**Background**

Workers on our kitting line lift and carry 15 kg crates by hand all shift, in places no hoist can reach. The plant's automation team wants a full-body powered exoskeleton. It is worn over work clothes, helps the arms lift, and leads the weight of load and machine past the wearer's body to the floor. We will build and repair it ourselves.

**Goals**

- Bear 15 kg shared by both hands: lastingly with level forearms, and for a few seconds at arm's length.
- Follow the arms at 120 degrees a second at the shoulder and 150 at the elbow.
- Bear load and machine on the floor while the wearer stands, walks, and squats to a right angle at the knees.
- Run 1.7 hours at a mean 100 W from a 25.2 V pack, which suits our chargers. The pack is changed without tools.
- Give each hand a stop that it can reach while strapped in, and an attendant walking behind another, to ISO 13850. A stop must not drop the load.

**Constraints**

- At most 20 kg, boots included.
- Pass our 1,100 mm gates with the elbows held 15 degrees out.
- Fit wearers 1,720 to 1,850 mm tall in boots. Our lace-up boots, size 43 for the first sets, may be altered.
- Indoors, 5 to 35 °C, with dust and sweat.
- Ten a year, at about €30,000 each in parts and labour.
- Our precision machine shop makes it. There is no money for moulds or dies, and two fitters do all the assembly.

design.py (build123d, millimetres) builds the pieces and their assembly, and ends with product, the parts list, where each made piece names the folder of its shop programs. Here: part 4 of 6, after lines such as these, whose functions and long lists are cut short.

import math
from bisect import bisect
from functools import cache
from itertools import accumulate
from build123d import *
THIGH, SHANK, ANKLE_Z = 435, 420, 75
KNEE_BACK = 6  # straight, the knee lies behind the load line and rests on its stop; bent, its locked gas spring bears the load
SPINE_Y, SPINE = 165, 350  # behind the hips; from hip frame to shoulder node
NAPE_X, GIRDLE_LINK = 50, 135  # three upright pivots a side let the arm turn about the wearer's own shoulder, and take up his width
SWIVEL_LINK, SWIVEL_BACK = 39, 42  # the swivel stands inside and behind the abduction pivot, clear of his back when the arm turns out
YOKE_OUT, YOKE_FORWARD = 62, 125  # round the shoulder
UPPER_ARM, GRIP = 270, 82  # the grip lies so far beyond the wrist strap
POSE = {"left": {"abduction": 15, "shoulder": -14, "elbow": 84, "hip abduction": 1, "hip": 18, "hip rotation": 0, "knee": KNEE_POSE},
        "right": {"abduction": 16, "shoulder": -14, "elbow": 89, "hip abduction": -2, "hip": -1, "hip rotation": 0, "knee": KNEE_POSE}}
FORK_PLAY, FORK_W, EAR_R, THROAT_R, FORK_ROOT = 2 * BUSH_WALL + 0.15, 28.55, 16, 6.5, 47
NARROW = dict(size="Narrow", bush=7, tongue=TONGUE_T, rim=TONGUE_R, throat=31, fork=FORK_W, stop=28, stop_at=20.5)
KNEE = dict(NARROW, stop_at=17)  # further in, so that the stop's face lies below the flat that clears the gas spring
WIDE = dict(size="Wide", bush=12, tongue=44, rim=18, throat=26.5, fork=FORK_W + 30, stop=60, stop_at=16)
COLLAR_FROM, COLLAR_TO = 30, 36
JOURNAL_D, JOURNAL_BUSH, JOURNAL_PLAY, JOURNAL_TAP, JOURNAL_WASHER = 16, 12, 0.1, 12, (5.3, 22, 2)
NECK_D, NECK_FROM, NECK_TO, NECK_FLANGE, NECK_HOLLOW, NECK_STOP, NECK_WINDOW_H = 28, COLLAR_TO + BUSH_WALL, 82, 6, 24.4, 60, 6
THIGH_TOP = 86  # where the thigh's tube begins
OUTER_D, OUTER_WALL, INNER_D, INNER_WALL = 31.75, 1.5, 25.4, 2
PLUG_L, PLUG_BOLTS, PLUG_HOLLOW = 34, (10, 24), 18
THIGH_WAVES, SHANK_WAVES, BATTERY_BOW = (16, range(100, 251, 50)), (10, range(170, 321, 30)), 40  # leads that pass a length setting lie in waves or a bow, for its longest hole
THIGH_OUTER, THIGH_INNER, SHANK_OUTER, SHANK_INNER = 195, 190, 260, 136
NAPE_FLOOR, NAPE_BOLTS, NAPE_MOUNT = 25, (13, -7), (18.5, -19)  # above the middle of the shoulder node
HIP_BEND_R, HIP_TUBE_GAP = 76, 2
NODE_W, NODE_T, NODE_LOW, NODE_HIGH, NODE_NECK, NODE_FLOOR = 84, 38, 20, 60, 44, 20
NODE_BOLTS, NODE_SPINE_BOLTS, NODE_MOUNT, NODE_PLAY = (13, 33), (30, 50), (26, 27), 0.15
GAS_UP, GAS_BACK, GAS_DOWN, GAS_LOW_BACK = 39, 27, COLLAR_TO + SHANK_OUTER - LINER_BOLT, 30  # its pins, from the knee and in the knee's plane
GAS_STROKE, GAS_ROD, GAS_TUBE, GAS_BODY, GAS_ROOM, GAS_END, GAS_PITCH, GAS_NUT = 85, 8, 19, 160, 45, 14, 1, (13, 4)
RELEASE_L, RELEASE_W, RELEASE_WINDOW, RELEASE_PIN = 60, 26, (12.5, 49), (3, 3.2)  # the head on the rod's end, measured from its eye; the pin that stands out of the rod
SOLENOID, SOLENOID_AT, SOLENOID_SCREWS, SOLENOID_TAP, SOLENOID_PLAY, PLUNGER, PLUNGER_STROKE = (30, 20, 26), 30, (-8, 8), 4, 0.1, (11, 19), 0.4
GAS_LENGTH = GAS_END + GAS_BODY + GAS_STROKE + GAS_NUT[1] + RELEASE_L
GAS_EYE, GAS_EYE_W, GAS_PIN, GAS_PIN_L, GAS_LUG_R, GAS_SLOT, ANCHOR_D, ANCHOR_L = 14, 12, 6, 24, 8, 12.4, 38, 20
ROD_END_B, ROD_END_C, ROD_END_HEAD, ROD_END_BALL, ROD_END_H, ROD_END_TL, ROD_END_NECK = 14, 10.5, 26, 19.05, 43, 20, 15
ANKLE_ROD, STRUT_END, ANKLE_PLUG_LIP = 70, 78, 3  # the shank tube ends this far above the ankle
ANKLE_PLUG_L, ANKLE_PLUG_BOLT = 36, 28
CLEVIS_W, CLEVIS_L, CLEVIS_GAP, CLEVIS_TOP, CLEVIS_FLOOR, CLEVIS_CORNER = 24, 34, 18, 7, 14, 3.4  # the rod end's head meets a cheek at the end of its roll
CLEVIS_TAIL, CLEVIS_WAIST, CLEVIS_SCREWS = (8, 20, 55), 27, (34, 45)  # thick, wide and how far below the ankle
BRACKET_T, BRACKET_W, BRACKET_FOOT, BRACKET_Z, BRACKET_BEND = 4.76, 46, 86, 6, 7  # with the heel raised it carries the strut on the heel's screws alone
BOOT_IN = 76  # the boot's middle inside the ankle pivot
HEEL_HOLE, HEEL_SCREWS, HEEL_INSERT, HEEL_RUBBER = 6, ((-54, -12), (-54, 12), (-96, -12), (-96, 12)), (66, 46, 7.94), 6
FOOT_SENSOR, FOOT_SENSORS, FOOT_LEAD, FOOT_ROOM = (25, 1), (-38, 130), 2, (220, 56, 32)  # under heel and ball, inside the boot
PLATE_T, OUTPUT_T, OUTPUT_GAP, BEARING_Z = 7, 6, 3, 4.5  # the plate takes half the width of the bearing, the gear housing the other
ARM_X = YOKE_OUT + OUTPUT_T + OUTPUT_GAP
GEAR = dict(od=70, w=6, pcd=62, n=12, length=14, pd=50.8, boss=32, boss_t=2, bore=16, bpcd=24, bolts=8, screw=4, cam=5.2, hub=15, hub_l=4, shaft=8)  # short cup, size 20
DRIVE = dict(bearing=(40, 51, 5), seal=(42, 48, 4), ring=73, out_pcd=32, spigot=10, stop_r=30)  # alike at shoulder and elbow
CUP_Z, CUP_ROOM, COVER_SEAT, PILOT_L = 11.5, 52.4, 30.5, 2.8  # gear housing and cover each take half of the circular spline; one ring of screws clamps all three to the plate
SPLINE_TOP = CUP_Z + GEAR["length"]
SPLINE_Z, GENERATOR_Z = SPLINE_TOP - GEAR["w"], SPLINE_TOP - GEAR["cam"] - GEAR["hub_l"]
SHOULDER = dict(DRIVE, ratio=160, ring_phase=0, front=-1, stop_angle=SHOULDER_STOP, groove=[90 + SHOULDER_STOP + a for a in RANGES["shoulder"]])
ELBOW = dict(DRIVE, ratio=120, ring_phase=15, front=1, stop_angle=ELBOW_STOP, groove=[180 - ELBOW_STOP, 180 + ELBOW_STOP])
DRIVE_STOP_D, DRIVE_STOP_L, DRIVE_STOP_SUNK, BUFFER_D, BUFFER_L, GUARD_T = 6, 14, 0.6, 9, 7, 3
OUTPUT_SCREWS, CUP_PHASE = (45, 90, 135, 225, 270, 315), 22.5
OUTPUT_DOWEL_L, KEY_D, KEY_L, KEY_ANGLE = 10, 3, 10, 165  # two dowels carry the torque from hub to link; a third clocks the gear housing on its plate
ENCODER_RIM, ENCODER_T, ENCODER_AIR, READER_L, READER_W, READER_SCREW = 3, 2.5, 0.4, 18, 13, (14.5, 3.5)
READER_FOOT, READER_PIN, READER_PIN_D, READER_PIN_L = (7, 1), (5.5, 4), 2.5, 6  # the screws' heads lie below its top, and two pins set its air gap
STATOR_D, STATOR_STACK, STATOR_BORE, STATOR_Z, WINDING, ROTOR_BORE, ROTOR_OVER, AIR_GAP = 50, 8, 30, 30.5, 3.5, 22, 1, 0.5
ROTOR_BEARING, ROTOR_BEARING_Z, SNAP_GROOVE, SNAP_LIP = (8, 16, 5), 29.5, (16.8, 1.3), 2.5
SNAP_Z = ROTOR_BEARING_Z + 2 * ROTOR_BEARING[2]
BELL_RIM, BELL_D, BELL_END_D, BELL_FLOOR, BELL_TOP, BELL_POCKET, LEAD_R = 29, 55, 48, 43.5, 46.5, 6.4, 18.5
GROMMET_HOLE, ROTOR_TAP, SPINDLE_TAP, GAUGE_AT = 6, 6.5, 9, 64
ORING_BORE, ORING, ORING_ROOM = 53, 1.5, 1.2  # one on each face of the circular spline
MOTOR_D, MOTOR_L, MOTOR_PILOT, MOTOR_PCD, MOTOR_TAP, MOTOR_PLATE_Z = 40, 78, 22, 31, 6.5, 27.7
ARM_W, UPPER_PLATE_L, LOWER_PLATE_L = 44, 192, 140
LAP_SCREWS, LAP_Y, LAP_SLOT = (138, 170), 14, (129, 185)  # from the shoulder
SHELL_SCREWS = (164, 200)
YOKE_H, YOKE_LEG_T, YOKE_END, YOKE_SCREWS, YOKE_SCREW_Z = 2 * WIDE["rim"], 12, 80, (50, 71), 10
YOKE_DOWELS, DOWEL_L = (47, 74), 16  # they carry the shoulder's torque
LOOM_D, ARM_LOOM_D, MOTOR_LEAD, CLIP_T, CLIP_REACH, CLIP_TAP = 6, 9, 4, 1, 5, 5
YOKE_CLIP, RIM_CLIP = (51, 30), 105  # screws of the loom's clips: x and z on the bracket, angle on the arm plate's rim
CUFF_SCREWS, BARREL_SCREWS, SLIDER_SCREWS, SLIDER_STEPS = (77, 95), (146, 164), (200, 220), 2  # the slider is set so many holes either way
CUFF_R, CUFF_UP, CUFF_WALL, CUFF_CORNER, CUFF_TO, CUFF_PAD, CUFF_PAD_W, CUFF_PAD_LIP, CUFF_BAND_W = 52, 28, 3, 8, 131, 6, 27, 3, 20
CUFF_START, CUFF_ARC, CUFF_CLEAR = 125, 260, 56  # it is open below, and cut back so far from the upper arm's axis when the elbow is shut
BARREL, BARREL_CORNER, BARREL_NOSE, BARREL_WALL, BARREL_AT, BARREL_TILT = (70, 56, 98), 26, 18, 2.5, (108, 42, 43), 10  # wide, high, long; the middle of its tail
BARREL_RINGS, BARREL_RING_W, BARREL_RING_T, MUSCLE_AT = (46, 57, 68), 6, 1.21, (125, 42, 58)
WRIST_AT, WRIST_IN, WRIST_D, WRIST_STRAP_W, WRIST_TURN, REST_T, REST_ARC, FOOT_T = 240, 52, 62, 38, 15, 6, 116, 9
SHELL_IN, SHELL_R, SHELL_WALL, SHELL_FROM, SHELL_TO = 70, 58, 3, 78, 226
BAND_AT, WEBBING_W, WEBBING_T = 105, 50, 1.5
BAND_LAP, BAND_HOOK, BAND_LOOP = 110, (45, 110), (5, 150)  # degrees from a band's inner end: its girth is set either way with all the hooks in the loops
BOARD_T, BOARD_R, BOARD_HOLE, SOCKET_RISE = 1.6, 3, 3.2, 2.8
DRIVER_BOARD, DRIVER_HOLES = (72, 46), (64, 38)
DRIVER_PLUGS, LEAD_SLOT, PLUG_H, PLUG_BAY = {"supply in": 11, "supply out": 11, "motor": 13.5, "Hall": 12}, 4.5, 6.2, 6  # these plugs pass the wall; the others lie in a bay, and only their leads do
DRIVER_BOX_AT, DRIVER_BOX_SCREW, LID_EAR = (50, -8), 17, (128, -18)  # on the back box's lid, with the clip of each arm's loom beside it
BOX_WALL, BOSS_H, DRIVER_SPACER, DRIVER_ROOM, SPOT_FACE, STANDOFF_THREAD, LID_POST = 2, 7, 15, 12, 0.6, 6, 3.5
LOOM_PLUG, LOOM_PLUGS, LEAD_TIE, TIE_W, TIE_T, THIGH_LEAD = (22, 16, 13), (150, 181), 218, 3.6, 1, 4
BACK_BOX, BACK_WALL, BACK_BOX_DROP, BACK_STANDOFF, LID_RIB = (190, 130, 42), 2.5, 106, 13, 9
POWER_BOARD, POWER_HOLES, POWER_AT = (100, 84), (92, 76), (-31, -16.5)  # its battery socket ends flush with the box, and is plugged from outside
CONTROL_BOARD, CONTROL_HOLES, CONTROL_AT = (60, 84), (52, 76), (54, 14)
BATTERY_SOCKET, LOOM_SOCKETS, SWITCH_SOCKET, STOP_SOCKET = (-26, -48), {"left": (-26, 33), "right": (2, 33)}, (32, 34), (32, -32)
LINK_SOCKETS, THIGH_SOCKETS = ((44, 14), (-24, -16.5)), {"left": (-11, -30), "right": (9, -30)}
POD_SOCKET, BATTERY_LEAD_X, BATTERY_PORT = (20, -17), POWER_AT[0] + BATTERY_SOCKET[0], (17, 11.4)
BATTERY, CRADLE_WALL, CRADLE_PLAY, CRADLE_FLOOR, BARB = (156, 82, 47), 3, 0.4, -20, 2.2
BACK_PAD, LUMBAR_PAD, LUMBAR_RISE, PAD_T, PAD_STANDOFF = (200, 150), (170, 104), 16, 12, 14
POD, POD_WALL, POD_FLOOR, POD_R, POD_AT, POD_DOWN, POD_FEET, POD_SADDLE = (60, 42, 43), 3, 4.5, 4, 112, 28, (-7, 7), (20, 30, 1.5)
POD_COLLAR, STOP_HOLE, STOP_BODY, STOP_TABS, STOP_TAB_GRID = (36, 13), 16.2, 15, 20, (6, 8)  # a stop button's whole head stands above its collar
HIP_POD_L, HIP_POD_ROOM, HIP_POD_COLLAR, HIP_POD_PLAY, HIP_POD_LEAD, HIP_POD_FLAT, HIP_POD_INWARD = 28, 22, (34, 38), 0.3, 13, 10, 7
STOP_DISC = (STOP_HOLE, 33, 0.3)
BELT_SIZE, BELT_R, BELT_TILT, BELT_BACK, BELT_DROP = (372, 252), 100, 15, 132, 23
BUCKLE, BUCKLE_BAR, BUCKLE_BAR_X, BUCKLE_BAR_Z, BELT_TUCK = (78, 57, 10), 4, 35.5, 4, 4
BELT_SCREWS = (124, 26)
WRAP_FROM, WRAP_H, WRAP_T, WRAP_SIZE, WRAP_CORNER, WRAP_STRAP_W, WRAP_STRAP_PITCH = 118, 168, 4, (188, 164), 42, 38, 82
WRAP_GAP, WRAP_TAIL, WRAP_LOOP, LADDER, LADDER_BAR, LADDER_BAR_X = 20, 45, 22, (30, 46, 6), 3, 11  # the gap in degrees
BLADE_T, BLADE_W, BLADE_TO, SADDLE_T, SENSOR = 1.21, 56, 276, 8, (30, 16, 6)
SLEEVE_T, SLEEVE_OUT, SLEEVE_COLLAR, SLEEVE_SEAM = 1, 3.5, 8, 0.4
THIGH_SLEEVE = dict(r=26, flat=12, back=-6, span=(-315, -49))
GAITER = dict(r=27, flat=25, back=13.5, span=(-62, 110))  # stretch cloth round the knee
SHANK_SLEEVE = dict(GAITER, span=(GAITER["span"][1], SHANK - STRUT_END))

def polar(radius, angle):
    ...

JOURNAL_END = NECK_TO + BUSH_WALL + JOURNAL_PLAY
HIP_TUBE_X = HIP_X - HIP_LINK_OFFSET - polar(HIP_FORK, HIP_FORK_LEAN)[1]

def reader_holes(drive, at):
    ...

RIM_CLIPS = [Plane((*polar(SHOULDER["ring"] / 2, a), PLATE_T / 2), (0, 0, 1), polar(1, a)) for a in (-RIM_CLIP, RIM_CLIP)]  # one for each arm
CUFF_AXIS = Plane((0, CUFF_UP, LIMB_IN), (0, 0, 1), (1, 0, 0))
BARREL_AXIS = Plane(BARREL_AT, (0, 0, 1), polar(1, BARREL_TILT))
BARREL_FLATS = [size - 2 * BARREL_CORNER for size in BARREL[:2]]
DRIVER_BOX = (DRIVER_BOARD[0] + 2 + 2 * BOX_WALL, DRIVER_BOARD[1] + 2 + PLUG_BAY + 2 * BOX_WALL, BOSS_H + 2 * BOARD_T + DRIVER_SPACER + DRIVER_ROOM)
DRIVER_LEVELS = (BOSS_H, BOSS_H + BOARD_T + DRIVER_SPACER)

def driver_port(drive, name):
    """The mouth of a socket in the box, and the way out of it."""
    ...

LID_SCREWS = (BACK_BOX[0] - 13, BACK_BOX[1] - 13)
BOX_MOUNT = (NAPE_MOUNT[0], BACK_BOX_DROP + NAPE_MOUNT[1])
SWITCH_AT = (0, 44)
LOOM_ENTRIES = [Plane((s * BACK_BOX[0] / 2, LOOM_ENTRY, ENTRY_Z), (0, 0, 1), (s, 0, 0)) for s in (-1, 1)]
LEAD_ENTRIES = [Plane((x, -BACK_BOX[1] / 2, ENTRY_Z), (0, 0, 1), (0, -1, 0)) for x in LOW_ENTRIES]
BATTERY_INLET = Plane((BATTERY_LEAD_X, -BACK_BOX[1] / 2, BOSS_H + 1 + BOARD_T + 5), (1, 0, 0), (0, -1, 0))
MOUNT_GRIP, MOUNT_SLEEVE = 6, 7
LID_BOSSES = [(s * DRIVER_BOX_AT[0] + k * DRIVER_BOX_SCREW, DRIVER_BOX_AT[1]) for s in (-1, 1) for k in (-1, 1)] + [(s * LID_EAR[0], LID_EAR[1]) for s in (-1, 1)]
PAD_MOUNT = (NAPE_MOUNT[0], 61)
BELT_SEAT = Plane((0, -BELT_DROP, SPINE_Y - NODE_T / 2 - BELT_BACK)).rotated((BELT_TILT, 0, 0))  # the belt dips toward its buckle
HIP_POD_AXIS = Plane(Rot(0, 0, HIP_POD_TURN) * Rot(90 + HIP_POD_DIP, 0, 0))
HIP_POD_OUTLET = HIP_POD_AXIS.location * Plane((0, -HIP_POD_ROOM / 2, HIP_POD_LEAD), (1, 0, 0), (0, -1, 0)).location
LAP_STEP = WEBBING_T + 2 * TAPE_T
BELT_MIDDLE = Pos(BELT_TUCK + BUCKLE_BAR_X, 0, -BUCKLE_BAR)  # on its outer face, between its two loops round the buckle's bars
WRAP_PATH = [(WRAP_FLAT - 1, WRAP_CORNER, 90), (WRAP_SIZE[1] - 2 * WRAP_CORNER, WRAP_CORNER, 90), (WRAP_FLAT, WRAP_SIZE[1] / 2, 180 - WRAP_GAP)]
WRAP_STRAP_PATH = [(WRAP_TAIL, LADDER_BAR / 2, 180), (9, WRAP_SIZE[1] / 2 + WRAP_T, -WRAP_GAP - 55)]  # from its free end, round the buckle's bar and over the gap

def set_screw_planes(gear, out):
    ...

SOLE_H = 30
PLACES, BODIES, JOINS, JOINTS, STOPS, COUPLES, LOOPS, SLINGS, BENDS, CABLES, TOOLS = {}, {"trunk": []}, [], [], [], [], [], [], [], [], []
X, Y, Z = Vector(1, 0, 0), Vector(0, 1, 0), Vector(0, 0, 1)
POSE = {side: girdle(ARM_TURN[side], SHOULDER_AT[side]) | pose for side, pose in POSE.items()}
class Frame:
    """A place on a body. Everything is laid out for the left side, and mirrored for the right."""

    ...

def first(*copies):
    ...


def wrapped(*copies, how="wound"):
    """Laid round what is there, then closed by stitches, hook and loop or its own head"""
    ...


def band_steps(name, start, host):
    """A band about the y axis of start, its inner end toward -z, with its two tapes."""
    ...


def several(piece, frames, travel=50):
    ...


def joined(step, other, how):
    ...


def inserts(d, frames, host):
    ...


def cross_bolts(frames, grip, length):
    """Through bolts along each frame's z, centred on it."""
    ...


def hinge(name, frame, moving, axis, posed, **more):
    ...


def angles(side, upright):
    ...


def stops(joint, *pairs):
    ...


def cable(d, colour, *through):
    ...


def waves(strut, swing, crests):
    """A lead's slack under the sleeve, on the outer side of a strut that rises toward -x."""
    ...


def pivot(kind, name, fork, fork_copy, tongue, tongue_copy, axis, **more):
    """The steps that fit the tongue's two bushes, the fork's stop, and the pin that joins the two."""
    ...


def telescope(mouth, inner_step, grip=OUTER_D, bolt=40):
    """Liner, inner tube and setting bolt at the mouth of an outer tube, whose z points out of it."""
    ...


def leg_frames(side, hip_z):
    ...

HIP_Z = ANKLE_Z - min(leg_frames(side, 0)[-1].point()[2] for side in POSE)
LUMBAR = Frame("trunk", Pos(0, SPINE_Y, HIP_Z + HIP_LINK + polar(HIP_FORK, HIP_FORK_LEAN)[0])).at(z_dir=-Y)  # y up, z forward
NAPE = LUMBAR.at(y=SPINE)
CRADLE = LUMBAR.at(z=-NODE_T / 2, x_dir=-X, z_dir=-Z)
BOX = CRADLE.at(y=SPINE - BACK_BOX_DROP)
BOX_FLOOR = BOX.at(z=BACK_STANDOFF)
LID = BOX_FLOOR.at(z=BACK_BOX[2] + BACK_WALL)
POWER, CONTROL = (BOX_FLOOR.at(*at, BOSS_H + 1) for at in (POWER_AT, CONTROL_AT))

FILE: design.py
def ankle_steps(ankle):
    """Rod end under the shank tube, and the boot in its bracket."""
    side, inner = ankle.side, -CLEVIS_W / 2
    foot = Frame(f"{side} foot", Pos(ankle.place.position), side)
    rod_end, ball = ankle.fit("Ankle rod end"), foot.on("ankle ball").fit("Ankle rod end ball")
    strut = [ankle.at(z=STRUT_END).add("Ankle plug", -Z), *cross_bolts([ankle.at(z=STRUT_END + ANKLE_PLUG_BOLT, z_dir=-Y)], INNER_D, 35),
             ankle.at(z=ROD_END_H - 17 + ANKLE_ROD).add("Ankle rod", -Z), ankle.at(z=STRUT_END - ANKLE_PLUG_LIP, z_dir=-Z).add("Ankle locknut"),
             ankle.at(z=ROD_END_H).add("Ankle locknut", -Z), ankle.put(rod_end, ball, way=-Z),
             *(joined(foot.on("ankle ball").at(x_dir=Y, z_dir=X * s).add("Misalignment spacer", travel=15), ball, "press") for s in (-1, 1))]
    boot, heel = foot.at(-BOOT_IN, 0, -ANKLE_Z, x_dir=-Y), foot.at(z=BRACKET_Z - ANKLE_Z)
    sole, bracket, clevis = boot.fit("Boot sole" + " right" * (side == "right")), foot.fit("Boot bracket"), foot.fit("Ankle clevis")
    screws = several("Clevis screw, thread lock", [foot.at(inner - BRACKET_T, 0, -z, x_dir=Y, z_dir=-X) for z in CLEVIS_SCREWS])
    shod = [first(sole, boot.fit(f"{side.capitalize()} boot")), joined(heel.at(z=BRACKET_T + HEEL_RUBBER).add("Heel insert", X, 90), sole, "glue"),
            *foot.built("clevis", [first(bracket), foot.put(clevis, way=X), screws], -Z, 110),
            several("Heel screw, thread lock", [heel.at(*at, z_dir=-Z) for at in HEEL_SCREWS]), joined(foot.at(z=-ANKLE_Z).add("Bracket tread", -Z), bracket, "glue")]
    shod += [joined(boot.at(x, 0, SOLE_H).steered("Foot sensor", Z * 5, X * (20 - x), Z * 230), sole, "glue") for x in FOOT_SENSORS[::-1]]
    (heel_x, ball_x), rim = FOOT_SENSORS, FOOT_SENSOR[0] / 2
    cable(1, "black", boot.via(ball_x - rim, 0, SOLE_H + 0.6, -X), boot.via(heel_x + rim, 0, SOLE_H + 0.6, -X))
    cable(FOOT_LEAD, "black", boot.via(heel_x, rim, SOLE_H + 1.2, Y), boot.via(heel_x, 27, SOLE_H + 5, Y), boot.via(heel_x, 48, SOLE_H + 5, Y), foot.via(-8, 44, 8, (0.2, -0.1, 1)),
          ankle.via(INNER_D / 2 + 4, 0, STRUT_END - 8, Z), ankle.via(INNER_D / 2 + 4, 0, STRUT_END + 20, Z), ankle.via(17, -14, SHANK - GAS_DOWN, Z),
          *waves(ankle.at(x_dir=-Z, z_dir=X), *SHANK_WAVES), ankle.via(OUTER_D / 2 + 4, -4, SHANK - COLLAR_TO - (sum(PLUG_BOLTS) + SENSOR[0]) / 2, Z))
    up = Plane(ankle.place).z_dir
    pin = joined(foot.at(inner, x_dir=Y, z_dir=X).add("Ankle pin", travel=30), clevis, "press")
    stops(hinge("ankle roll", ankle, foot.on("ankle ball"), Y, -math.degrees(math.asin(up.X)), holds_by="load"), (rod_end, clevis))
    stops(hinge("ankle", foot.on("ankle ball"), foot, -X, math.degrees(math.atan2(-up.Y, up.Z)), holds_by="load"), (rod_end, clevis))
    return strut, [*foot.built("boot", shod, -Z, 45), pin]


def gas_spring_steps(knee, shank):
    """Behind the knee, rod down. With its release pin let go, the oil under the piston locks it against shortening, and the knee bears frame and load at any bend;
    its override valve always lets it lengthen, so the wearer can rise. For the swing the solenoid presses the pin, and the spring only straightens the strut."""
    upper, lower = knee.at(-GAS_UP, GAS_BACK), shank.at(GAS_DOWN, GAS_LOW_BACK)
    span = (upper.place.inverse() * lower.place).position
    tube_frame = upper.at(x_dir=Vector(span.X, span.Y)).on("gas spring tube")
    eye = tube_frame.at(span.length).on("gas spring rod")
    tip, coil = eye.at(-RELEASE_WINDOW[1], x_dir=Z, z_dir=-X), eye.at(-SOLENOID_AT, SOLENOID_PLAY)
    hinge("gas spring swing", upper, tube_frame, Z, 0)
    JOINTS.append({"name": f"{knee.side} gas spring stroke", "type": "slide", "on": tube_frame.body, "moves": eye.body, "at": eye.point(), "axis": tube_frame.way(X),
                   "range": [round(GAS_LENGTH - GAS_STROKE - span.length, 1), round(GAS_LENGTH - span.length, 1)]})
    LOOPS.append({"between": [eye.body, shank.body], "at": lower.point(), "axis": lower.way(Z)})
    beside, sensor = OUTER_D / 2 + 4, [(sum(PLUG_BOLTS) + s * SENSOR[0]) / 2 for s in (-1, 1)]
    cable(FOOT_LEAD, "black", coil.via(-8, 0, SOLENOID[2] / 2, Z - X), shank.via(190, 18, 20, -X), shank.via(120, 10, 19, -X), shank.via(COLLAR_TO + sensor[1], 4 - KNEE_BACK, beside, -X))
    cable(THIGH_LEAD, "black", shank.via(COLLAR_TO + sensor[0], -KNEE_BACK, beside, -X), knee.via(0, -6, 23, -X),
          knee.via(-60, 0, beside, -X), *waves(knee, *THIGH_WAVES), knee.via(THIGH_SLEEVE["span"][0] + 20, 0, beside, -X), knee.via(THIGH_TOP + sensor[1] - THIGH, 0, beside, -X))
    spring = [first(tube_frame.fit("Gas spring tube"), tip.fit("Gas spring rod"), tip.at(z=-RELEASE_PIN[1]).fit("Gas spring release pin")),
              tip.at(z=RELEASE_L - RELEASE_WINDOW[1]).add("Release head nut", -Z, 25), eye.put(eye.fit("Release head", "z"), way=X, travel=20),
              coil.put(coil.fit("Release solenoid", "z"), coil.fit("Release solenoid plunger"), travel=30),
              several("Button screw M3x6", [eye.at(x - SOLENOID_AT, RELEASE_W / 2, z_dir=Y) for x in SOLENOID_SCREWS])]
    return [*shank.built("gas spring", spring, Y),
            *(joined(at.at(z=-GAS_PIN_L / 2).add("Gas spring pin", travel=35), f"{host}-{len(PLACES[host])}", "press") for at, host in ((upper, "Knee fork"), (lower, "Spring anchor")))]


def sleeve_steps(knee, shank, collars):
    """Each sleeve is bonded to its collar and closed by a zip, which opens over the length setting's bolt; the gaiter is sewn to both."""
    def seam(frame, sleeve):
        return frame.at(sum(sleeve["span"]) / 2, sleeve["back"], SLEEVE_OUT + sleeve["r"] + SLEEVE_T)

    def cloth(name, frame, sleeve):
        return seam(frame, sleeve).at(y=SLEEVE_SEAM / 2, x_dir=Y, z_dir=-Z).fit(name)

    gaiter, steps = cloth("Knee gaiter", shank, GAITER), []
    for name, frame, sleeve, collar in zip(("Thigh sleeve", "Shank sleeve"), (knee, shank), (THIGH_SLEEVE, SHANK_SLEEVE), collars):
        panel = cloth(name, frame, sleeve)
        JOINS.append([panel, gaiter, "sew"])
        steps += [joined(wrapped(panel), collar, "glue"), joined(seam(frame, sleeve).add(f"{name} zip", travel=20), panel, "sew")]
    SLINGS.append([gaiter, knee.body, shank.body])
    BENDS.append([gaiter, f"Gas spring tube-{len(PLACES['Gas spring tube'])}"])  # the cloth goes with the gas spring
    return [*steps, wrapped(gaiter)]


def wrap_steps(strut):
    """The thigh wrap, bonded to its blade and bolted to the top of the strut."""
    face = -OUTER_D / 2 - SADDLE_T - BLADE_T
    blade = strut.at(z=face).fit("Cuff blade")
    front = strut.at(WRAP_FROM + WRAP_H / 2, -WRAP_SIZE[1] / 2 - WRAP_T, face - WRAP_T - WRAP_CORNER - WRAP_PATH[0][0], x_dir=Z, z_dir=Y)
    wrap = front.fit("Thigh wrap" + " right" * (strut.side == "right"))
    sewn = [first(wrap), joined(strut.put(blade), wrap, "glue")]
    for s in (-1, 1):
        buckle, over = front.at(WRAP_STRAP_PATH[1][0] - 1 + LADDER_BAR_X, s * WRAP_STRAP_PITCH / 2), -LADDER_BAR - 2 * WEBBING_T
        loop, strap = buckle.at(LADDER_BAR_X + WRAP_LOOP, 0, over, x_dir=-X).fit("Buckle loop"), buckle.at(-LADDER_BAR_X - WRAP_TAIL, 0, over).fit("Wrap strap")
        sewn += [buckle.at(z_dir=-Z).add("Strap buckle"), *(joined(wrapped(webbing, how="threaded"), wrap, "sew") for webbing in (loop, strap))]  # one on each side of the gap
    top, grip = strut.at(THIGH_TOP), SENSOR[2] + OUTER_D / 2 - face
    return [top.add("Blade saddle", -Z), *strut.built("wrap", sewn, -Z), top.at(sum(PLUG_BOLTS) / 2, 0, OUTER_D / 2).add("Thigh sensor"),
            *cross_bolts([top.at(x, 0, face + grip / 2, z_dir=-Z) for x in PLUG_BOLTS], grip, 55)]


def rotation_steps(strut, tongue, neck):
    """The thigh's neck on its two bushes: the upper flange bears the load, a washer under the lower one the leg's weight in the swing."""
    axis = strut.at(x_dir=Z, z_dir=X)
    journal = axis.on("hip tongue")
    bushes = [joined(axis.at(z=z, z_dir=Z * s).add("Hip rotation bush"), neck, "press") for z, s in ((NECK_FROM, -1), (NECK_TO, 1))]
    pin = joined(journal.at(-NARROW["stop"] / 2, 0, NECK_STOP, x_dir=Y, z_dir=X).add("Narrow stop pin", travel=35), tongue, "press")
    stops(hinge("hip rotation", journal.at(z=NECK_STOP), axis, -Z, POSE[strut.side]["hip rotation"], holds_by="load"), (neck, pin["put"][0]))
    return [*axis.built("thigh neck", [first(neck), *bushes]), pin, journal.at(z=JOURNAL_END).add("Journal washer"), journal.at(z=JOURNAL_END + JOURNAL_WASHER[2]).add("Journal screw, thread lock")]


def hip_stop_entry(side):
    return BOX_FLOOR.moved(LEAD_ENTRIES[3 + (side == "right")])


def hip_stop_steps(hips, ties):
    """The wearer's stop button faces forward and outward, toward the heel of his hand. Its four-core lead is soldered on at the bench, and lies beside the leg's lead up to the back box"""
    pod, grip, entry = hips.at(HIP_TUBE_X, 0, SPINE_Y + FORK_W / 2, z_dir=Y), INNER_D + MOUNT_GRIP, hip_stop_entry(hips.side)
    case, outlet, floor = pod.fit("Hip stop pod" + " right" * (hips.side == "right")), pod.moved(HIP_POD_OUTLET), pod.moved(HIP_POD_AXIS).at(z=HIP_POD_L)
    panel, sheath, tied = floor.at(z=STOP_DISC[2]), outlet.via(0, 0, 0, Z), [tie.via(0, (INNER_D + THIGH_LEAD) / 2, THIGH_LEAD / 2, -X) for tie in ties]
    for a, colour in ((-1, "brown"), (1, "blue")):
        for b in (-1, 1):
            cable(1, colour, panel.via(a * (STOP_TAB_GRID[0] / 2 - 1), b * STOP_TAB_GRID[1] / 2, 1 - STOP_TABS, (-0.3 * a, -1, 0.3)), sheath)
    cable(THIGH_LEAD, "black", sheath, outlet.via(0, 0, POD_WALL + 2, Z), pod.via(-3.5, -1.5, -32, (-1, 0.7, -0.5)), pod.via(-12, 14, -31, (-0.1, 1, 0.5)), pod.via(-13.5, 36, -16, (-0.1, 1, 0.7)),
          pod.via(-15.5, 60, 0, (0, 1, 0.7)), pod.via(-11, 77, 11, (0.6, 1, 0.5)), tied[1], hips.via(HIP_TUBE_X - 25, 18, 25, -X - Z), hips.via(106, 20, 16, -X), tied[0],
          hips.via(47, 36, 2, Y), hips.via(90, 96, -6, Y), entry.via(0, 0, 10, -Z), entry.via(0, 0, -12, -Z))
    button = [first(case), joined(floor.add("Emergency stop disc"), case, "glue"), panel.put(panel.fit("Emergency stop button"), panel.fit("Emergency stop head")),
              floor.at(z=-POD_WALL, z_dir=-Z).add("Emergency stop nut"), joined(outlet.add("Grommet"), case, "snap")]
    bolts = [pod.at(0, FORK_W + y) for y in PLUG_BOLTS]
    return [*pod.built("hip stop", button, travel=45), several("Compression sleeve", [bolt.at(z=INNER_D / 2) for bolt in bolts], 15),
            *cross_bolts([bolt.at(z=MOUNT_GRIP / 2) for bolt in bolts], grip, 40)]

def leg_steps(side):
    top, link, hip, thigh, knee, shank, ankle = leg_frames(side, HIP_Z)
    upper, lower = thigh.at(y=KNEE_BACK), shank.at(y=-KNEE_BACK)
    down = lambda frame, x, way=1: frame.at(x, x_dir=Z, z_dir=X * way)
    fork = top.at(z_dir=-Z).fit("Hip fork" if side == "left" else "Hip fork right")
    hip_link, hip_tongue, knee_fork, knee_tongue = link.fit("Hip link", "z"), thigh.on("hip tongue").fit("Hip tongue", "z"), knee.fit("Knee fork", "z"), shank.fit("Knee tongue", "z")
    other = "right" if side == "left" else "left"
    abduction = pivot(NARROW, "hip abduction", top, fork, link, hip_link, Z, after=angles(other, {"hip abduction": 12}))
    flexion = pivot(NARROW, "hip", hip, hip_link, thigh.on("hip tongue"), hip_tongue, -Z, after=angles(side, {"shoulder": 90}))
    bend = pivot(KNEE, "knee", knee, knee_fork, shank, knee_tongue, Z)
    strut_end, boot = ankle_steps(ankle)
    neck = down(upper, 0).fit("Thigh neck")
    thigh_tube, shank_tube, shank_inner = down(upper, THIGH_TOP).fit("Thigh outer tube"), down(lower, COLLAR_TO).fit("Shank outer tube"), down(lower, SHANK - STRUT_END, -1).fit("Shank inner tube")
    collars = [knee.at(THIGH_SLEEVE["span"][0] + SLEEVE_COLLAR / 2 + 1, x_dir=Y, z_dir=X).fit("Upper sleeve collar", "z"),
               lower.at(SHANK_SLEEVE["span"][1] - SLEEVE_COLLAR / 2 - 1, x_dir=Y, z_dir=X).fit("Lower sleeve collar", "z")]
    thigh_inner = down(knee, -FORK_ROOT, -1).add("Thigh inner tube", -Z, 100)
    thigh_steps = [first(hip_tongue), *flexion[0], *rotation_steps(upper, hip_tongue, neck), joined(upper.put(thigh_tube, way=X), neck, "glue"),
                   joined(upper.put(collars[0], way=X, travel=THIGH_OUTER), thigh_tube, "glue"),
                   *telescope(down(upper, THIGH_TOP + THIGH_OUTER), [thigh_inner]),
                   joined(knee.put(knee_fork, way=X), thigh_inner["put"][0], "glue"), *cross_bolts([knee.at(-FORK_ROOT - x, z_dir=-Y) for x in PLUG_BOLTS], INNER_D, 35), *bend[1]]
    shank_steps = [first(knee_tongue), *bend[0], joined(lower.put(shank_tube, way=X), knee_tongue, "glue"), lower.at(COLLAR_TO + sum(PLUG_BOLTS) / 2, 0, OUTER_D / 2).add("Shank sensor"),
                   *cross_bolts([lower.at(COLLAR_TO + x, 0, SENSOR[2] / 2, z_dir=-Z) for x in PLUG_BOLTS], OUTER_D + SENSOR[2], 45),
                   joined(lower.at(GAS_DOWN, x_dir=Y, z_dir=X).add("Spring anchor"), shank_tube, "glue"),
                   *telescope(lower.at(COLLAR_TO + SHANK_OUTER, x_dir=-Y, z_dir=X), [lower.put(shank_inner, way=X, travel=80)], ANCHOR_D, 45),
                   lower.put(collars[1], way=X), *strut_end]  # the sleeve hangs from the upper collar; the lower one slides on its tube as the leg's length is set
    leg = [*thigh_steps, *knee.built("shank", shank_steps, X), *bend[2], *gas_spring_steps(knee, shank), *sleeve_steps(knee, shank, collars), *wrap_steps(upper), *boot]
    hips, entry = Frame("trunk", LUMBAR.place, side), BOX_FLOOR.moved(LEAD_ENTRIES[side == "right"])
    ties = [hips.at(66), hips.at(HIP_TUBE_X, 0, HIP_BEND_R + 8, x_dir=Z, z_dir=-X)]
    tied = [tie.via(0, (INNER_D + THIGH_LEAD) / 2, -THIGH_LEAD / 2, X) for tie in ties]
    cable(THIGH_LEAD, "black", CONTROL.via(*THIGH_SOCKETS[side], BOARD_T + 4, (-1, -0.4, 0.3)), entry.via(0, 0, -10, Z), entry.via(0, 0, 10, Z),
          hips.via(82, 92, -14, -Y), hips.via(47, 36, -3, -Y), tied[0], hips.via(106, 20, 12, X), hips.via(HIP_TUBE_X - 22, 18, 22, X + Z), tied[1],
          hips.via(HIP_TUBE_X + 17, 14, HIP_BEND_R + 32, (0.8, -0.4, 1)), hip.via(-62, 30, 14, (1, -0.3, 0.3)), hip.via(0, 16, 27, X), upper.via(THIGH_TOP - 30, 4, 26, X), upper.via(THIGH_TOP + 2, 0, OUTER_D / 2 + 4, X))
    frame_tube = f"Hip frame tube-{1 + (side == 'right')}"
    return [joined(top.put(fork), frame_tube, "glue"), *abduction[1], *hip_stop_steps(hips, ties),
            *top.built("hip link", [first(hip_link), *abduction[0], *flexion[1]], (1, -0.3, 0)), *abduction[2], *hip.built("leg", leg, X, 45), *flexion[2],
            joined(wrapped(*(tie.at(z_dir=Y).fit("Frame cable tie") for tie in ties), how="tied"), frame_tube, "tie")]


def drive_steps(name, drive, housing, hub, plate, link):
    """What both drives have in common. First the arm plate, the hub with its bearing pressed into it, and the gear; after the motor, the encoder, link and guard."""
    title, start = name.capitalize(), drive["seal"][0] / 2 + ENCODER_RIM + ENCODER_AIR
    hub_copy, stop = hub.fit(f"{title} hub"), housing.at(*polar(drive["stop_r"], -drive["stop_angle"]), PLATE_T - DRIVE_STOP_SUNK, z_dir=-Z)
    race, case = housing.at(z=BEARING_Z).fit(f"{title} bearing outer ring"), housing.at(turn=drive["ring_phase"])
    output = [first(hub_copy), joined(several("Output dowel", hub.circle(drive["out_pcd"], 2, OUTPUT_DOWEL_L / 2 - OUTPUT_GAP, 0, -Z)), hub_copy, "press"),
              housing.put(race, hub.at(z=BEARING_Z).fit(f"{title} bearing inner ring")), joined(hub.add("Centring plug"), hub_copy, "glue")]
    JOINS.append([race, plate, "press"])
    pin = joined(stop.add("Drive stop pin", -Z), plate, "press")
    buffer = joined(stop.at(z=DRIVE_STOP_L - BUFFER_L).add("Stop buffer"), pin["put"][0], "glue")
    gauge = housing.at(GAUGE_AT, ARM_W / 2 * drive["front"], PLATE_T / 2, z_dir=Y * drive["front"]).add("Strain gauge")
    pressed = [housing.add(f"{title} lip seal"), case.at(*polar(GEAR["pcd"] / 2, KEY_ANGLE), PLATE_T - KEY_L / 2).add("Clocking dowel"),
               several("Reader pin", [housing.at(*at, READER_PIN_L - ENCODER_T, z_dir=-Z) for at in reader_holes(drive, READER_PIN)])]
    cup = hub.at(z=SPLINE_Z, turn=CUP_PHASE).add(f"{title} flexspline")
    opening = [first(plate), *(joined(step, plate, "press") for step in pressed), pin, buffer, joined(gauge, plate, "glue"), *housing.built(f"{name} hub", output), case.add(f"{title} gear housing"),
               cup, several(f"{title} flexspline screw, thread lock", hub.circle(GEAR["bpcd"], GEAR["bolts"], CUP_Z + GEAR["boss_t"], CUP_PHASE)),
               case.at(z=SPLINE_Z - ORING_ROOM / 2).add(f"{title} O-ring"), case.at(z=SPLINE_Z).add(f"{title} circular spline"), case.at(z=SPLINE_TOP + ORING_ROOM / 2).add(f"{title} O-ring")]
    closing = [several("Cap screw M3x30", case.circle(GEAR["pcd"], GEAR["n"], COVER_SEAT)),
               joined(hub.at(z=-OUTPUT_GAP).add(f"{title} encoder ring", -Z), hub_copy, "glue"), housing.at(start).add("Encoder reader", -Z),
               several("Button screw M2.5x6", [housing.at(*at, -READER_FOOT[1], z_dir=-Z) for at in reader_holes(drive, READER_SCREW)]), hub.put(link, way=-Z),
               several(f"{title} output screw, thread lock", [hub.at(*polar(drive["out_pcd"] / 2, a), -OUTPUT_GAP - OUTPUT_T, z_dir=-Z) for a in OUTPUT_SCREWS]),
               joined(hub.at(z=-OUTPUT_GAP - OUTPUT_T, z_dir=-Z).add(f"{title} guard pad"), link, "glue")]
    return opening, closing, cup["put"][0], buffer["put"][0]


def generator_steps(title, rotor):
    hub = rotor.at(z=GENERATOR_Z, turn=45)
    return [hub.add(f"{title} wave generator", -Z), *(hub.moved(plane).add("Set screw M3x4, thread lock", travel=25) for plane in set_screw_planes(GEAR, 4))]


def powered(name, base, moving, housing, rotor, ratio, cup, generator, link, buffer):
    stops(hinge(name, base, moving, -Z, POSE[base.side][name]), (link, buffer))
    hinge(f"{name} rotor", housing, rotor, -Z, 0)
    COUPLES.append({"follows": f"{base.side} {name} rotor", "drive": f"{base.side} {name}", "ratio": ratio, "between": [generator[0]["put"][0], cup], "unit": True})


def shoulder_steps(base, arm):
    """The hub stands with the shoulder plate; the housing turns with the upper arm."""
    hub, rotor = base.at(turn=90), arm.on("shoulder rotor")
    bell, shaft, link = arm.fit("Shoulder motor housing"), rotor.fit("Rotor shaft"), hub.at(z=-OUTPUT_GAP, z_dir=-Z).fit("Shoulder plate" + " right" * (arm.side == "right"))
    opening, closing, cup, buffer = drive_steps("shoulder", SHOULDER, arm, hub, arm.fit("Upper arm plate"), link)
    spinning = [first(shaft), joined(rotor.at(z=STATOR_Z - ROTOR_OVER).add("Shoulder motor rotor"), shaft, "glue")]
    for z in (ROTOR_BEARING_Z, ROTOR_BEARING_Z + ROTOR_BEARING[2]):
        outer = rotor.at(z=z).fit("Rotor bearing outer ring")
        spinning.append(arm.put(outer, arm.at(z=z).fit("Rotor bearing inner ring")))
        JOINS.append([outer, shaft, "press"])
    spinning += [joined(rotor.at(z=SNAP_Z).add("Rotor snap ring"), shaft, "snap"), arm.add("Spindle foot")]
    spinning.insert(2, arm.add("Motor spindle"))
    stator = arm.at(z=STATOR_Z, turn=180)
    stack, generator = stator.fit("Shoulder motor stator"), generator_steps("Shoulder", rotor)
    JOINS.append([stack, bell, "glue"])
    nose = rotor.at(z=GENERATOR_Z, z_dir=-Z)
    motor = [first(bell), joined(arm.at(LEAD_R, 0, BELL_FLOOR).add("Grommet"), bell, "snap"),
             arm.put(stack, stator.fit("Shoulder motor windings"), stator.at(z=STATOR_STACK + WINDING).fit("Shoulder motor Hall board"), way=-Z),
             *arm.built("rotor", [*spinning, *generator, nose.add("Generator washer"), nose.at(z=0.8).add("Generator screw, thread lock")], -Z),
             arm.at(z=BELL_TOP).add("Spindle washer"), arm.at(z=BELL_TOP + 1).add("Spindle screw, thread lock")]
    powered("shoulder", base, arm, arm, rotor, SHOULDER["ratio"], cup, generator, link, buffer)
    return [*opening, *arm.built("shoulder motor", motor), *closing]


def elbow_steps(base, hub):
    housing = base.at(turn=180)
    case, rotor, link = housing.at(turn=ELBOW["ring_phase"]), housing.on("elbow rotor"), hub.at(z=-OUTPUT_GAP, z_dir=-Z).fit("Forearm link")
    opening, closing, cup, buffer = drive_steps("elbow", ELBOW, housing, hub, housing.fit("Elbow plate"), link)
    generator = generator_steps("Elbow", rotor)
    motor = [first(case.at(z=COVER_SEAT).fit("Elbow motor"), rotor.at(z=COVER_SEAT).fit("Elbow motor rotor")), case.add("Motor plate", -Z),
             several("Motor screw, thread lock", case.circle(MOTOR_PCD, 4, MOTOR_PLATE_Z, 45, -Z)), *generator]
    powered("elbow", base, hub, housing, rotor, -ELBOW["ratio"], cup, generator, link, buffer)
    return [*opening, *base.built("elbow motor", motor), *closing]


def forearm_steps(link):
    hand, limb = " right" * (link.side == "right"), link.moved(CUFF_AXIS)
    cuff, barrel, slider = (link.fit(f"Forearm {name}{hand}") for name in ("cuff", "barrel", "slider"))

    def screwed(name, copy, screws, steps, way=Z):
        return [*link.built(name, [first(copy), inserts(4, [link.at(x, 0, OUTPUT_T, z_dir=-Z) for x in screws], copy), *steps], way),
                several("Button screw M4x12", [link.at(x, z_dir=-Z) for x in screws])]

    pad = limb.at(z=CUFF_TO - CUFF_PAD_W / 2 + CUFF_PAD_LIP, turn=CUFF_START).at(CUFF_R, x_dir=Y, z_dir=-X)
    band = limb.at(z=CUFF_TO - CUFF_BAND_W / 2 - 1, turn=-75).at(x_dir=Y, z_dir=-X)
    lined = [joined(link.put(pad.fit("Cuff pad"), way=X), cuff, "glue"), *band_steps("Cuff band", band, cuff)]
    hoops = [link.moved(BARREL_AXIS).at(BARREL[0] / 2 + BARREL_RING_T, BARREL_FLATS[1] / 2, z, x_dir=-Y, z_dir=-X).add("Barrel hoop", X, 40) for z in BARREL_RINGS]
    hooped = [joined(step, barrel, "glue") for step in (*hoops, link.at(*MUSCLE_AT, z_dir=-Y).add("Muscle sensor", travel=30))]
    wrist = link.at(WRIST_AT, 0, WRIST_IN)
    glove, strap = wrist.fit(f"{link.side.capitalize()} glove"), band_steps("Wrist strap", wrist.moved(Rot(-WRIST_TURN, 0, 0)).at(x_dir=Y, z_dir=-Z), slider)
    JOINS.append([strap[0]["put"][0], glove, "tie"])  # the strap holds the gloved wrist on its rest
    TOOLS.append({"on": glove, "at": wrist.point(GRIP, 0, 30), "payload_kg": 7.5})  # the wearer's hand in the glove holds the load
    return [*screwed("cuff", cuff, CUFF_SCREWS, lined), *screwed("barrel", barrel, BARREL_SCREWS, hooped, X), *screwed("slider", slider, SLIDER_SCREWS, strap), link.put(glove, way=X)]


def driver_frame(side):
    """The boxes are alike, with their signal sockets outward: so the supply comes in from above on the left, and from below on the right."""
    out = -1 if side == "left" else 1
    return LID.at(out * DRIVER_BOX_AT[0], DRIVER_BOX_AT[1], turn=90 * out)


def ear_frame(side):
    """On the back lid: x outward, y down."""
    return Frame("trunk", LID.at(turn=180).place, side)


def ear_clip(side):
    return ear_frame(side).at(LID_EAR[0], -LID_EAR[1], turn=-90)


def driver_box_steps(side):
    box, clip = driver_frame(side), ear_clip(side)
    corners = lambda z: [box.at(a * DRIVER_HOLES[0] / 2, b * DRIVER_HOLES[1] / 2, z) for a in (-1, 1) for b in (-1, 1)]
    case = box.add("Driver box")
    return [case, inserts(3, corners(BOSS_H), case["put"][0]), several("Button screw M4x8", [box.at(0, s * DRIVER_BOX_SCREW, BOX_WALL) for s in (-1, 1)]),
            *(step for z, post in zip(DRIVER_LEVELS, ("Board standoff", "Lid standoff")) for step in (box.at(z=z).add("Driver board"), several(post, corners(z + BOARD_T)))),
            box.add("Driver lid"), several("Button screw M3x6", corners(DRIVER_BOX[2] + BOX_WALL - SPOT_FACE)),
            clip.add("Back loom clip", travel=15), clip.at(z=2 * CLIP_T).add("Button screw M4x8", travel=15)]


def clipped(clip, d, along=0, way=-1):
    return clip.via(CLIP_REACH + d / 2, along * way, d / 2 + CLIP_T, Y * way)


def driver_cables(side):
    """Supply and bus into one arm's drivers, and their leads as far as the arm's loom; gives where that begins."""
    box, rear, entry = driver_frame(side), ear_frame(side), BOX_FLOOR.moved(LOOM_ENTRIES[side == "right"])
    gather, fork = clipped(ear_clip(side), ARM_LOOM_D, -8, 1), rear.via(127, -36, 14, (0, -0.3, 1))

    def plugged(drive, name, way=1):
        """Two points out of a driver's socket, or into it."""
        mouth, out = driver_port(drive, name)
        return [box.via(*(mouth + out * k), out * way) for k in (0, 6 if name in DRIVER_PLUGS else PLUG_BAY + 4)][::way]

    cable(LOOM_D, "black", POWER.via(*LOOM_SOCKETS[side], BOARD_T + 16, (-rear.hand, 0.3, 0.1)), entry.via(0, 0, -9, Z), entry.via(0, 0, 12, Z), fork)
    over = [box.via(-58, -46, 34, (-0.5, 1, 0))] if side == "left" else [box.via(6, -56, 46, (-1, 0.4, 0)), box.via(-52, -36, 36, (-1, 0.8, -0.3))]
    cable(4, "black", fork, *over, box.via(-62, -8, 18, (0.2, 1, -0.4)), *plugged("elbow", "supply in", -1))
    cable(2.5, "grey", fork, box.via(-14 if side == "left" else 4, -64, 36, (-0.6 * (side == "right"), 1, 0)), *plugged("elbow", "bus in", -1))
    cable(4, "black", *plugged("elbow", "supply out"), box.via(-55, 0, 20, (0, 1, 1)), *plugged("shoulder", "supply in", -1))
    cable(2.5, "grey", *plugged("elbow", "bus out"), box.via(-15, -44, 20, (-0.8, 0, 1)), *plugged("shoulder", "bus in", -1))
    for drive in ("elbow", "shoulder"):
        level = driver_port(drive, "motor")[0].Z
        cable(MOTOR_LEAD, "black", *plugged(drive, "motor"), box.via(62, -16, level, -Y), box.via(36, -46, level + 3, (-1, -0.3, 0)), gather)
        cable(2, "light grey", *plugged(drive, "Hall"), box.via(53, -20, level, -Y), box.via(34, -41, level + 3, (-1, -0.4, 0)), gather)
        cable(2, "light grey", *plugged(drive, "encoder"), gather)
        cable(2, "white", *plugged(drive, "gauge"), gather)
    cable(2.5, "black", *plugged("elbow", "grasp"), gather)
    return gather


def arm_cables(link, swivel, yoke, arm, forearm, clips):
    """One braided loom hangs in a bight behind the girdle links. Behind the shoulder it parts into four leads, which loop over the drive to the front of the arm, and slacken as the arm rises."""
    elbow, tail, reader = arm.at(UPPER_ARM, 0, -PLATE_T), COVER_SEAT + MOTOR_L, DRIVE["seal"][0] / 2 + ENCODER_RIM + ENCODER_AIR + READER_L
    plug_z, plug_ends, edge = PLATE_T + LOOM_PLUG[2] / 2, [x + k * LOOM_PLUG[0] / 2 for x in LOOM_PLUGS for k in (-1, 1)], -ARM_W / 2 - 1.6
    fan = clipped(clips[0], ARM_LOOM_D, 10)
    cable(ARM_LOOM_D, "black", driver_cables(arm.side), clipped(ear_clip(arm.side), ARM_LOOM_D, 10, 1),
          link.via(76, 94, -66, (0.1, 0.3, 1)), swivel.via(30, 42, 24, (1, -0.8, 0.8)), yoke.via(40, 36, -24, (0.8, -0.4, 0.8)), clipped(clips[0], ARM_LOOM_D, -6), fan)
    cable(MOTOR_LEAD, "dark grey", fan, arm.via(-38, 44, 22, (-0.4, -1, 0.8)), arm.via(-24, 10, BELL_TOP + 7, (1, -0.5, 0.5)), arm.via(LEAD_R - 13, 0, BELL_TOP + 15, X),
          arm.via(LEAD_R, 0, BELL_TOP + 2, -Z), arm.via(LEAD_R, 0, STATOR_Z + STATOR_STACK + WINDING, -Z))
    cable(MOTOR_LEAD, "black", fan, arm.via(*polar(57, 165), 10, polar(1, -100)), arm.via(*polar(52, -145), 6, polar(1, -45)), clipped(clips[1], MOTOR_LEAD),
          arm.via(40, -28, 20, (1, 0.5, 0.5)), arm.via(92, -6, 22 if arm.side == "left" else 38, (1, 0.2, 0)), arm.via(plug_ends[0], 0, plug_z, X))
    cable(MOTOR_LEAD, "white", arm.via(plug_ends[1], 0, plug_z, X), arm.via(plug_ends[2], 0, plug_z, X))
    cable(MOTOR_LEAD, "black", arm.via(plug_ends[3], 3, plug_z, X), arm.via(LEAD_TIE, 2, 2, X), elbow.via(-41, 4, 28, (0.1, 0, 1)), elbow.via(-26, 6, 66, Z),
          elbow.via(-23, 2, tail, (0.2, 0, 1)), elbow.via(-8, 0, tail + 13, X), elbow.via(6, 0, tail, -Z))
    parted = elbow.via(8, -30, 46, X)  # the thermistor's lead hangs in a loop of its own
    cable(3, "dark grey", arm.via(plug_ends[3], -3, plug_z, X), arm.via(LEAD_TIE, -2, 2, X), elbow.via(-37, -18, 30, (0.4, -0.4, 1)), parted, elbow.via(58, -10, 74, Z), elbow.via(MOTOR_D / 2, 0, tail - 6, -X))
    cable(2, "dark grey", parted, elbow.via(42, -18, 72, (0.3, 0.3, 1)), elbow.via(34, -4, tail + 4, (-1, 0, 0.6)), elbow.via(14, 0, tail, (-0.4, 0, -1)))
    upper, lower = arm.via(32, -36, 3, (1, 0.6, -0.2)), elbow.via(-98, -42, 6, (1, 0.8, 0))
    cable(3, "light grey", fan, arm.via(*polar(45, 160), 18, polar(1, -105)), arm.via(*polar(44, -110), 20, polar(1, -20)), upper)
    cable(2, "light grey", upper, arm.via(52, -14, -3, (0.4, 1, 0)), arm.via(reader, 0, -1.3, -X))
    cable(2, "white", upper, arm.via(GAUGE_AT - 6, edge, PLATE_T / 2, X))
    cable(4, "light grey", fan, arm.via(*polar(50, 155), 26, polar(1, -110)), arm.via(*polar(48, -120), 27, polar(1, -30)), arm.via(40, -58, 8, (1, -0.1, -0.2)), arm.via(130, -58, 2, (1, 0.1, 0)), lower)
    cable(2, "light grey", lower, elbow.via(-60, -22, -3, (0.7, 1, 0)), elbow.via(-52, -5, -2.4, (0.6, 1, 0)), elbow.via(-reader, 0, -1.3, X))
    cable(2, "white", lower, elbow.via(-GAUGE_AT - 6, edge, PLATE_T / 2, X))
    shared = forearm.via(136, -16, 4, (1, -0.1, 0.4))
    cable(2.5, "black", lower, elbow.via(-66, -12, 22, (0.3, 1, 0.3)), elbow.via(*polar(64, 150), 16, polar(1, 55)), elbow.via(*polar(58, 95), 10, polar(1, 5)),  # behind the elbow: it slackens as the arm straightens
          forearm.via(*polar(58, -75), -12, polar(1, 10)), forearm.via(80, -36, -5, (1, 0.4, 0.1)), shared)
    cable(2, "black", shared, forearm.via(186, -40, 26, (1, -0.3, 0.5)), forearm.via(WRIST_AT - 22, 3 - WRIST_D / 2, WRIST_IN, (1, 0.5, 0.3)))
    cable(1, "black", shared, forearm.via(142, -8, 18, Y), forearm.via(142, 22, 27, (0, 1, 0.5)), forearm.via(142, 39, 44, (0, 0.5, 1)),
          forearm.via(MUSCLE_AT[0] + FOOT_SENSOR[0] / 2, MUSCLE_AT[1] - 0.6, MUSCLE_AT[2], Z - X))


def arm_steps(side):
    pose, bar = POSE[side], Frame("trunk", NAPE.at(z_dir=Y).place, side)
    nape = bar.at(NAPE_X)
    inner = nape.at(turn=pose["girdle"]).on("inner girdle link")
    fold = inner.at(GIRDLE_LINK)
    outer = fold.at(turn=-pose["girdle fold"]).on("outer girdle link")
    top = outer.at(GIRDLE_LINK)
    swivel = top.at(turn=-pose["swivel"]).on("swivel bracket")
    behind = swivel.at(SWIVEL_LINK, -SWIVEL_BACK, z_dir=-Y)
    yoke = behind.at(turn=pose["abduction"]).on("abduction bracket")
    base = yoke.at(ARM_X, 0, YOKE_FORWARD, x_dir=-Y, z_dir=X)
    arm = base.at(turn=-pose["shoulder"]).on("upper arm")
    elbow = arm.at(UPPER_ARM, 0, -PLATE_T)
    hub = elbow.at(turn=-pose["elbow"]).on("forearm")
    forearm = hub.at(z=-OUTPUT_GAP, z_dir=-Z)
    inner_link, outer_link = inner.fit("Inner girdle link", "z"), outer.fit("Outer girdle link", "z")
    bracket, yoke_copy = swivel.fit("Swivel bracket", "z"), yoke.fit("Abduction bracket" + " right" * (side == "right"))
    swinging = pivot(WIDE, "girdle", nape, "Shoulder node-1", inner, inner_link, Z, after=angles(side, {"girdle fold": 60}))
    folding = pivot(WIDE, "girdle fold", fold, inner_link, outer, outer_link, -Z, after=angles(side, {"girdle": 75, "swivel": -100}))
    turning = pivot(WIDE, "swivel", top, outer_link, swivel, bracket, -Z, after=angles(side, {"girdle fold": 45, "elbow": 105}))
    lifting = pivot(WIDE, "abduction", behind, bracket, yoke, yoke_copy, Z, after=angles(side, {"shoulder": 75}))
    shell, limb = arm.fit("Arm shell" + " right" * (side == "right")), arm.at(BAND_AT, 0, -SHELL_IN, x_dir=-Y)
    steps = [*shoulder_steps(base, arm), *arm.built("elbow", [*elbow_steps(elbow, hub), *forearm_steps(forearm)], -Z),
             *(several(piece, [arm.at(x, y, PLATE_T + z) for x in LAP_SCREWS for y in (-LAP_Y, LAP_Y)]) for piece, z in (("Washer M5", 0), ("Button screw M5x14", 1))),
             *arm.built("shell", [first(shell), inserts(4, [arm.at(x, 0, -PLATE_T) for x in SHELL_SCREWS], shell)], -Z, 20),
             several("Button screw M4x12", [arm.at(x) for x in SHELL_SCREWS])]
    for x in LOOM_PLUGS:
        plug_step, tie = arm.at(x, 0, PLATE_T).add("Loom plug"), arm.at(x).fit("Cable tie")
        steps += [plug_step, joined(wrapped(tie, how="tied"), plug_step["put"][0], "tie")]
        JOINS.append([tie, f"Upper arm plate-{len(PLACES['Upper arm plate'])}", "tie"])
    steps.append(joined(wrapped(arm.at(LEAD_TIE, 0, -PLATE_T).fit("Lead tie"), how="tied"), f"Elbow plate-{len(PLACES['Elbow plate'])}", "tie"))
    ahead, out = polar(LAP_STEP * (side == "right"), 50)  # the right band lies inside its shell
    steps += band_steps(f"{side.capitalize()} arm band", limb.at(ahead, 0, out).moved(Rot(0, BAND_LAP - 15, 0)), shell)  # its tab points forward by the ribs
    clips = yoke.at(YOKE_CLIP[0], YOKE_H / 2, YOKE_CLIP[1], z_dir=Y), arm.moved(RIM_CLIPS[0])
    dowels = several("Dowel pin", [yoke.at(YOKE_OUT + OUTPUT_T - 0.5 - DOWEL_L, 0, z, x_dir=Y, z_dir=X) for z in YOKE_DOWELS])
    arm_cables(outer, swivel, yoke, arm, forearm, clips)
    return [*swinging[1], *nape.built("inner link", [first(inner_link), *swinging[0], *folding[1]], X), *swinging[2],
            *fold.built("outer link", [first(outer_link), *folding[0], *turning[1]], X), *folding[2],
            *top.built("swivel", [first(bracket), *turning[0], *lifting[1]], X), *turning[2],
            *swivel.built("yoke", [first(yoke_copy), joined(dowels, yoke_copy, "press"), *lifting[0]], X), *lifting[2], *base.built("arm", steps, Z, 30),
            several("Button screw M5x16", [yoke.at(YOKE_OUT + OUTPUT_T, y, z, x_dir=Y, z_dir=X) for z in YOKE_SCREWS for y in (-YOKE_SCREW_Z, YOKE_SCREW_Z)]),
            *(step for clip, name in zip(clips, ("Loom clip", "Lead clip")) for step in (clip.add(name, travel=15), clip.at(z=2 * CLIP_T).add("Button screw M3x6", travel=15)))]


def mounted(frame, at, washers=0):
    """A nylon piece's two screws into a node."""
    stack = [("Compression sleeve", 0), *[("Large washer M5", MOUNT_GRIP)] * washers, ("Button screw M5x16", MOUNT_GRIP + washers)]
    return [several(piece, [frame.at(s * at[0], at[1], z) for s in (-1, 1)], 90) for piece, z in stack]

def back_steps():
    grid = lambda frame, size, z=0: [frame.at(a * size[0] / 2, b * size[1] / 2, z) for a in (-1, 1) for b in (-1, 1)]
    box, cradle, rim = BOX.fit("Back box"), CRADLE.fit("Battery cradle"), BOX_FLOOR.at(z=BACK_BOX[2])
    steps = [BOX.put(box), *mounted(BOX, BOX_MOUNT), inserts(3, grid(POWER, POWER_HOLES) + grid(CONTROL, CONTROL_HOLES) + grid(rim, LID_SCREWS), box),
             POWER.steered("Power board", Y * 4, Z * 60), CONTROL.add("Controller board"), several("Button screw M3x6", grid(POWER, POWER_HOLES, BOARD_T) + grid(CONTROL, CONTROL_HOLES, BOARD_T))]
    for piece, entries in (("Loom grommet", LOOM_ENTRIES), ("Lead grommet", LEAD_ENTRIES)):
        steps.append(rim.put(*(BOX_FLOOR.moved(entry).fit(piece) for entry in entries), travel=25))
    lid = rim.fit("Back lid")
    steps += [rim.put(lid), joined(rim.at(*SWITCH_AT, BACK_WALL).add("Main switch"), lid, "snap"), several("Button screw M3x6", grid(rim, LID_SCREWS, BACK_WALL))]
    steps += [inserts(4, [LID.at(*at) for at in LID_BOSSES], lid), *driver_box_steps("left"), *driver_box_steps("right")]
    pack = CRADLE.at(0, CRADLE_FLOOR, BACK_STANDOFF + CRADLE_WALL + CRADLE_PLAY + BATTERY[2] / 2)
    steps += [CRADLE.put(cradle), *mounted(CRADLE, NODE_MOUNT), joined(pack.add("Battery", Y, 95), cradle, "snap")]
    inlet = BOX_FLOOR.moved(BATTERY_INLET)
    cable(6, "red", pack.via(BATTERY_LEAD_X, BATTERY[1] + 8, 0, Y), inlet.via(BATTERY_BOW / 2, 11, 82, (3, -0.4, -1)), inlet.via(BATTERY_BOW, 6, 55, (0, -0.2, -1)),
          inlet.via(BATTERY_BOW / 2, 1, 28, (-3, -0.4, -1)), inlet.via(0, 0, 1, -Z), inlet.via(0, 0, -8, -Z))
    for s, colour in ((-1, "red"), (1, "brown")):
        cable(1.5, colour, rim.via(SWITCH_AT[0], SWITCH_AT[1] + s * 3.5, BACK_WALL - 20, (s, -1, -0.4)), POWER.at(s).via(*SWITCH_SOCKET, BOARD_T + 6, (0, -1, -0.6)))
    cable(4, "grey", POWER.via(*LINK_SOCKETS[0], BOARD_T + 4, (1, 0, 0.6)), CONTROL.via(*LINK_SOCKETS[1], BOARD_T + 4, (1, 0, -0.6)))

    back, small = NAPE.at(0, NAPE_MOUNT[1] - PAD_MOUNT[1], NODE_T / 2), LUMBAR.at(z=NODE_T / 2)
    back_plate, lumbar_plate, seat_frame = back.fit("Back plate"), small.fit("Lumbar plate"), small.moved(BELT_SEAT)
    front = seat_frame.at(z=BELT_SIZE[1] + 2 * WEBBING_T)
    belt = front.moved(BELT_MIDDLE.inverse()).fit("Hip belt")
    buckle = front.at(z=BUCKLE_BAR / 2 - BUCKLE_BAR_Z).fit("Belt buckle")
    return steps + [back.put(back_plate), *mounted(back, PAD_MOUNT), joined(back.at(z=PAD_STANDOFF).add("Back pad"), back_plate, "glue"),
                    small.put(lumbar_plate), *mounted(small, NODE_MOUNT, 1), inserts(4, grid(seat_frame, BELT_SCREWS), lumbar_plate),
                    *seat_frame.built("belt", [first(buckle), wrapped(belt, how="threaded")], travel=20),
                    several("Belt washer", grid(seat_frame, BELT_SCREWS, WEBBING_T)), several("Button screw M4x8", grid(seat_frame, BELT_SCREWS, WEBBING_T + 1)),
                    joined(seat_frame.at(z=WEBBING_T).add("Lumbar pad"), belt, "glue")]
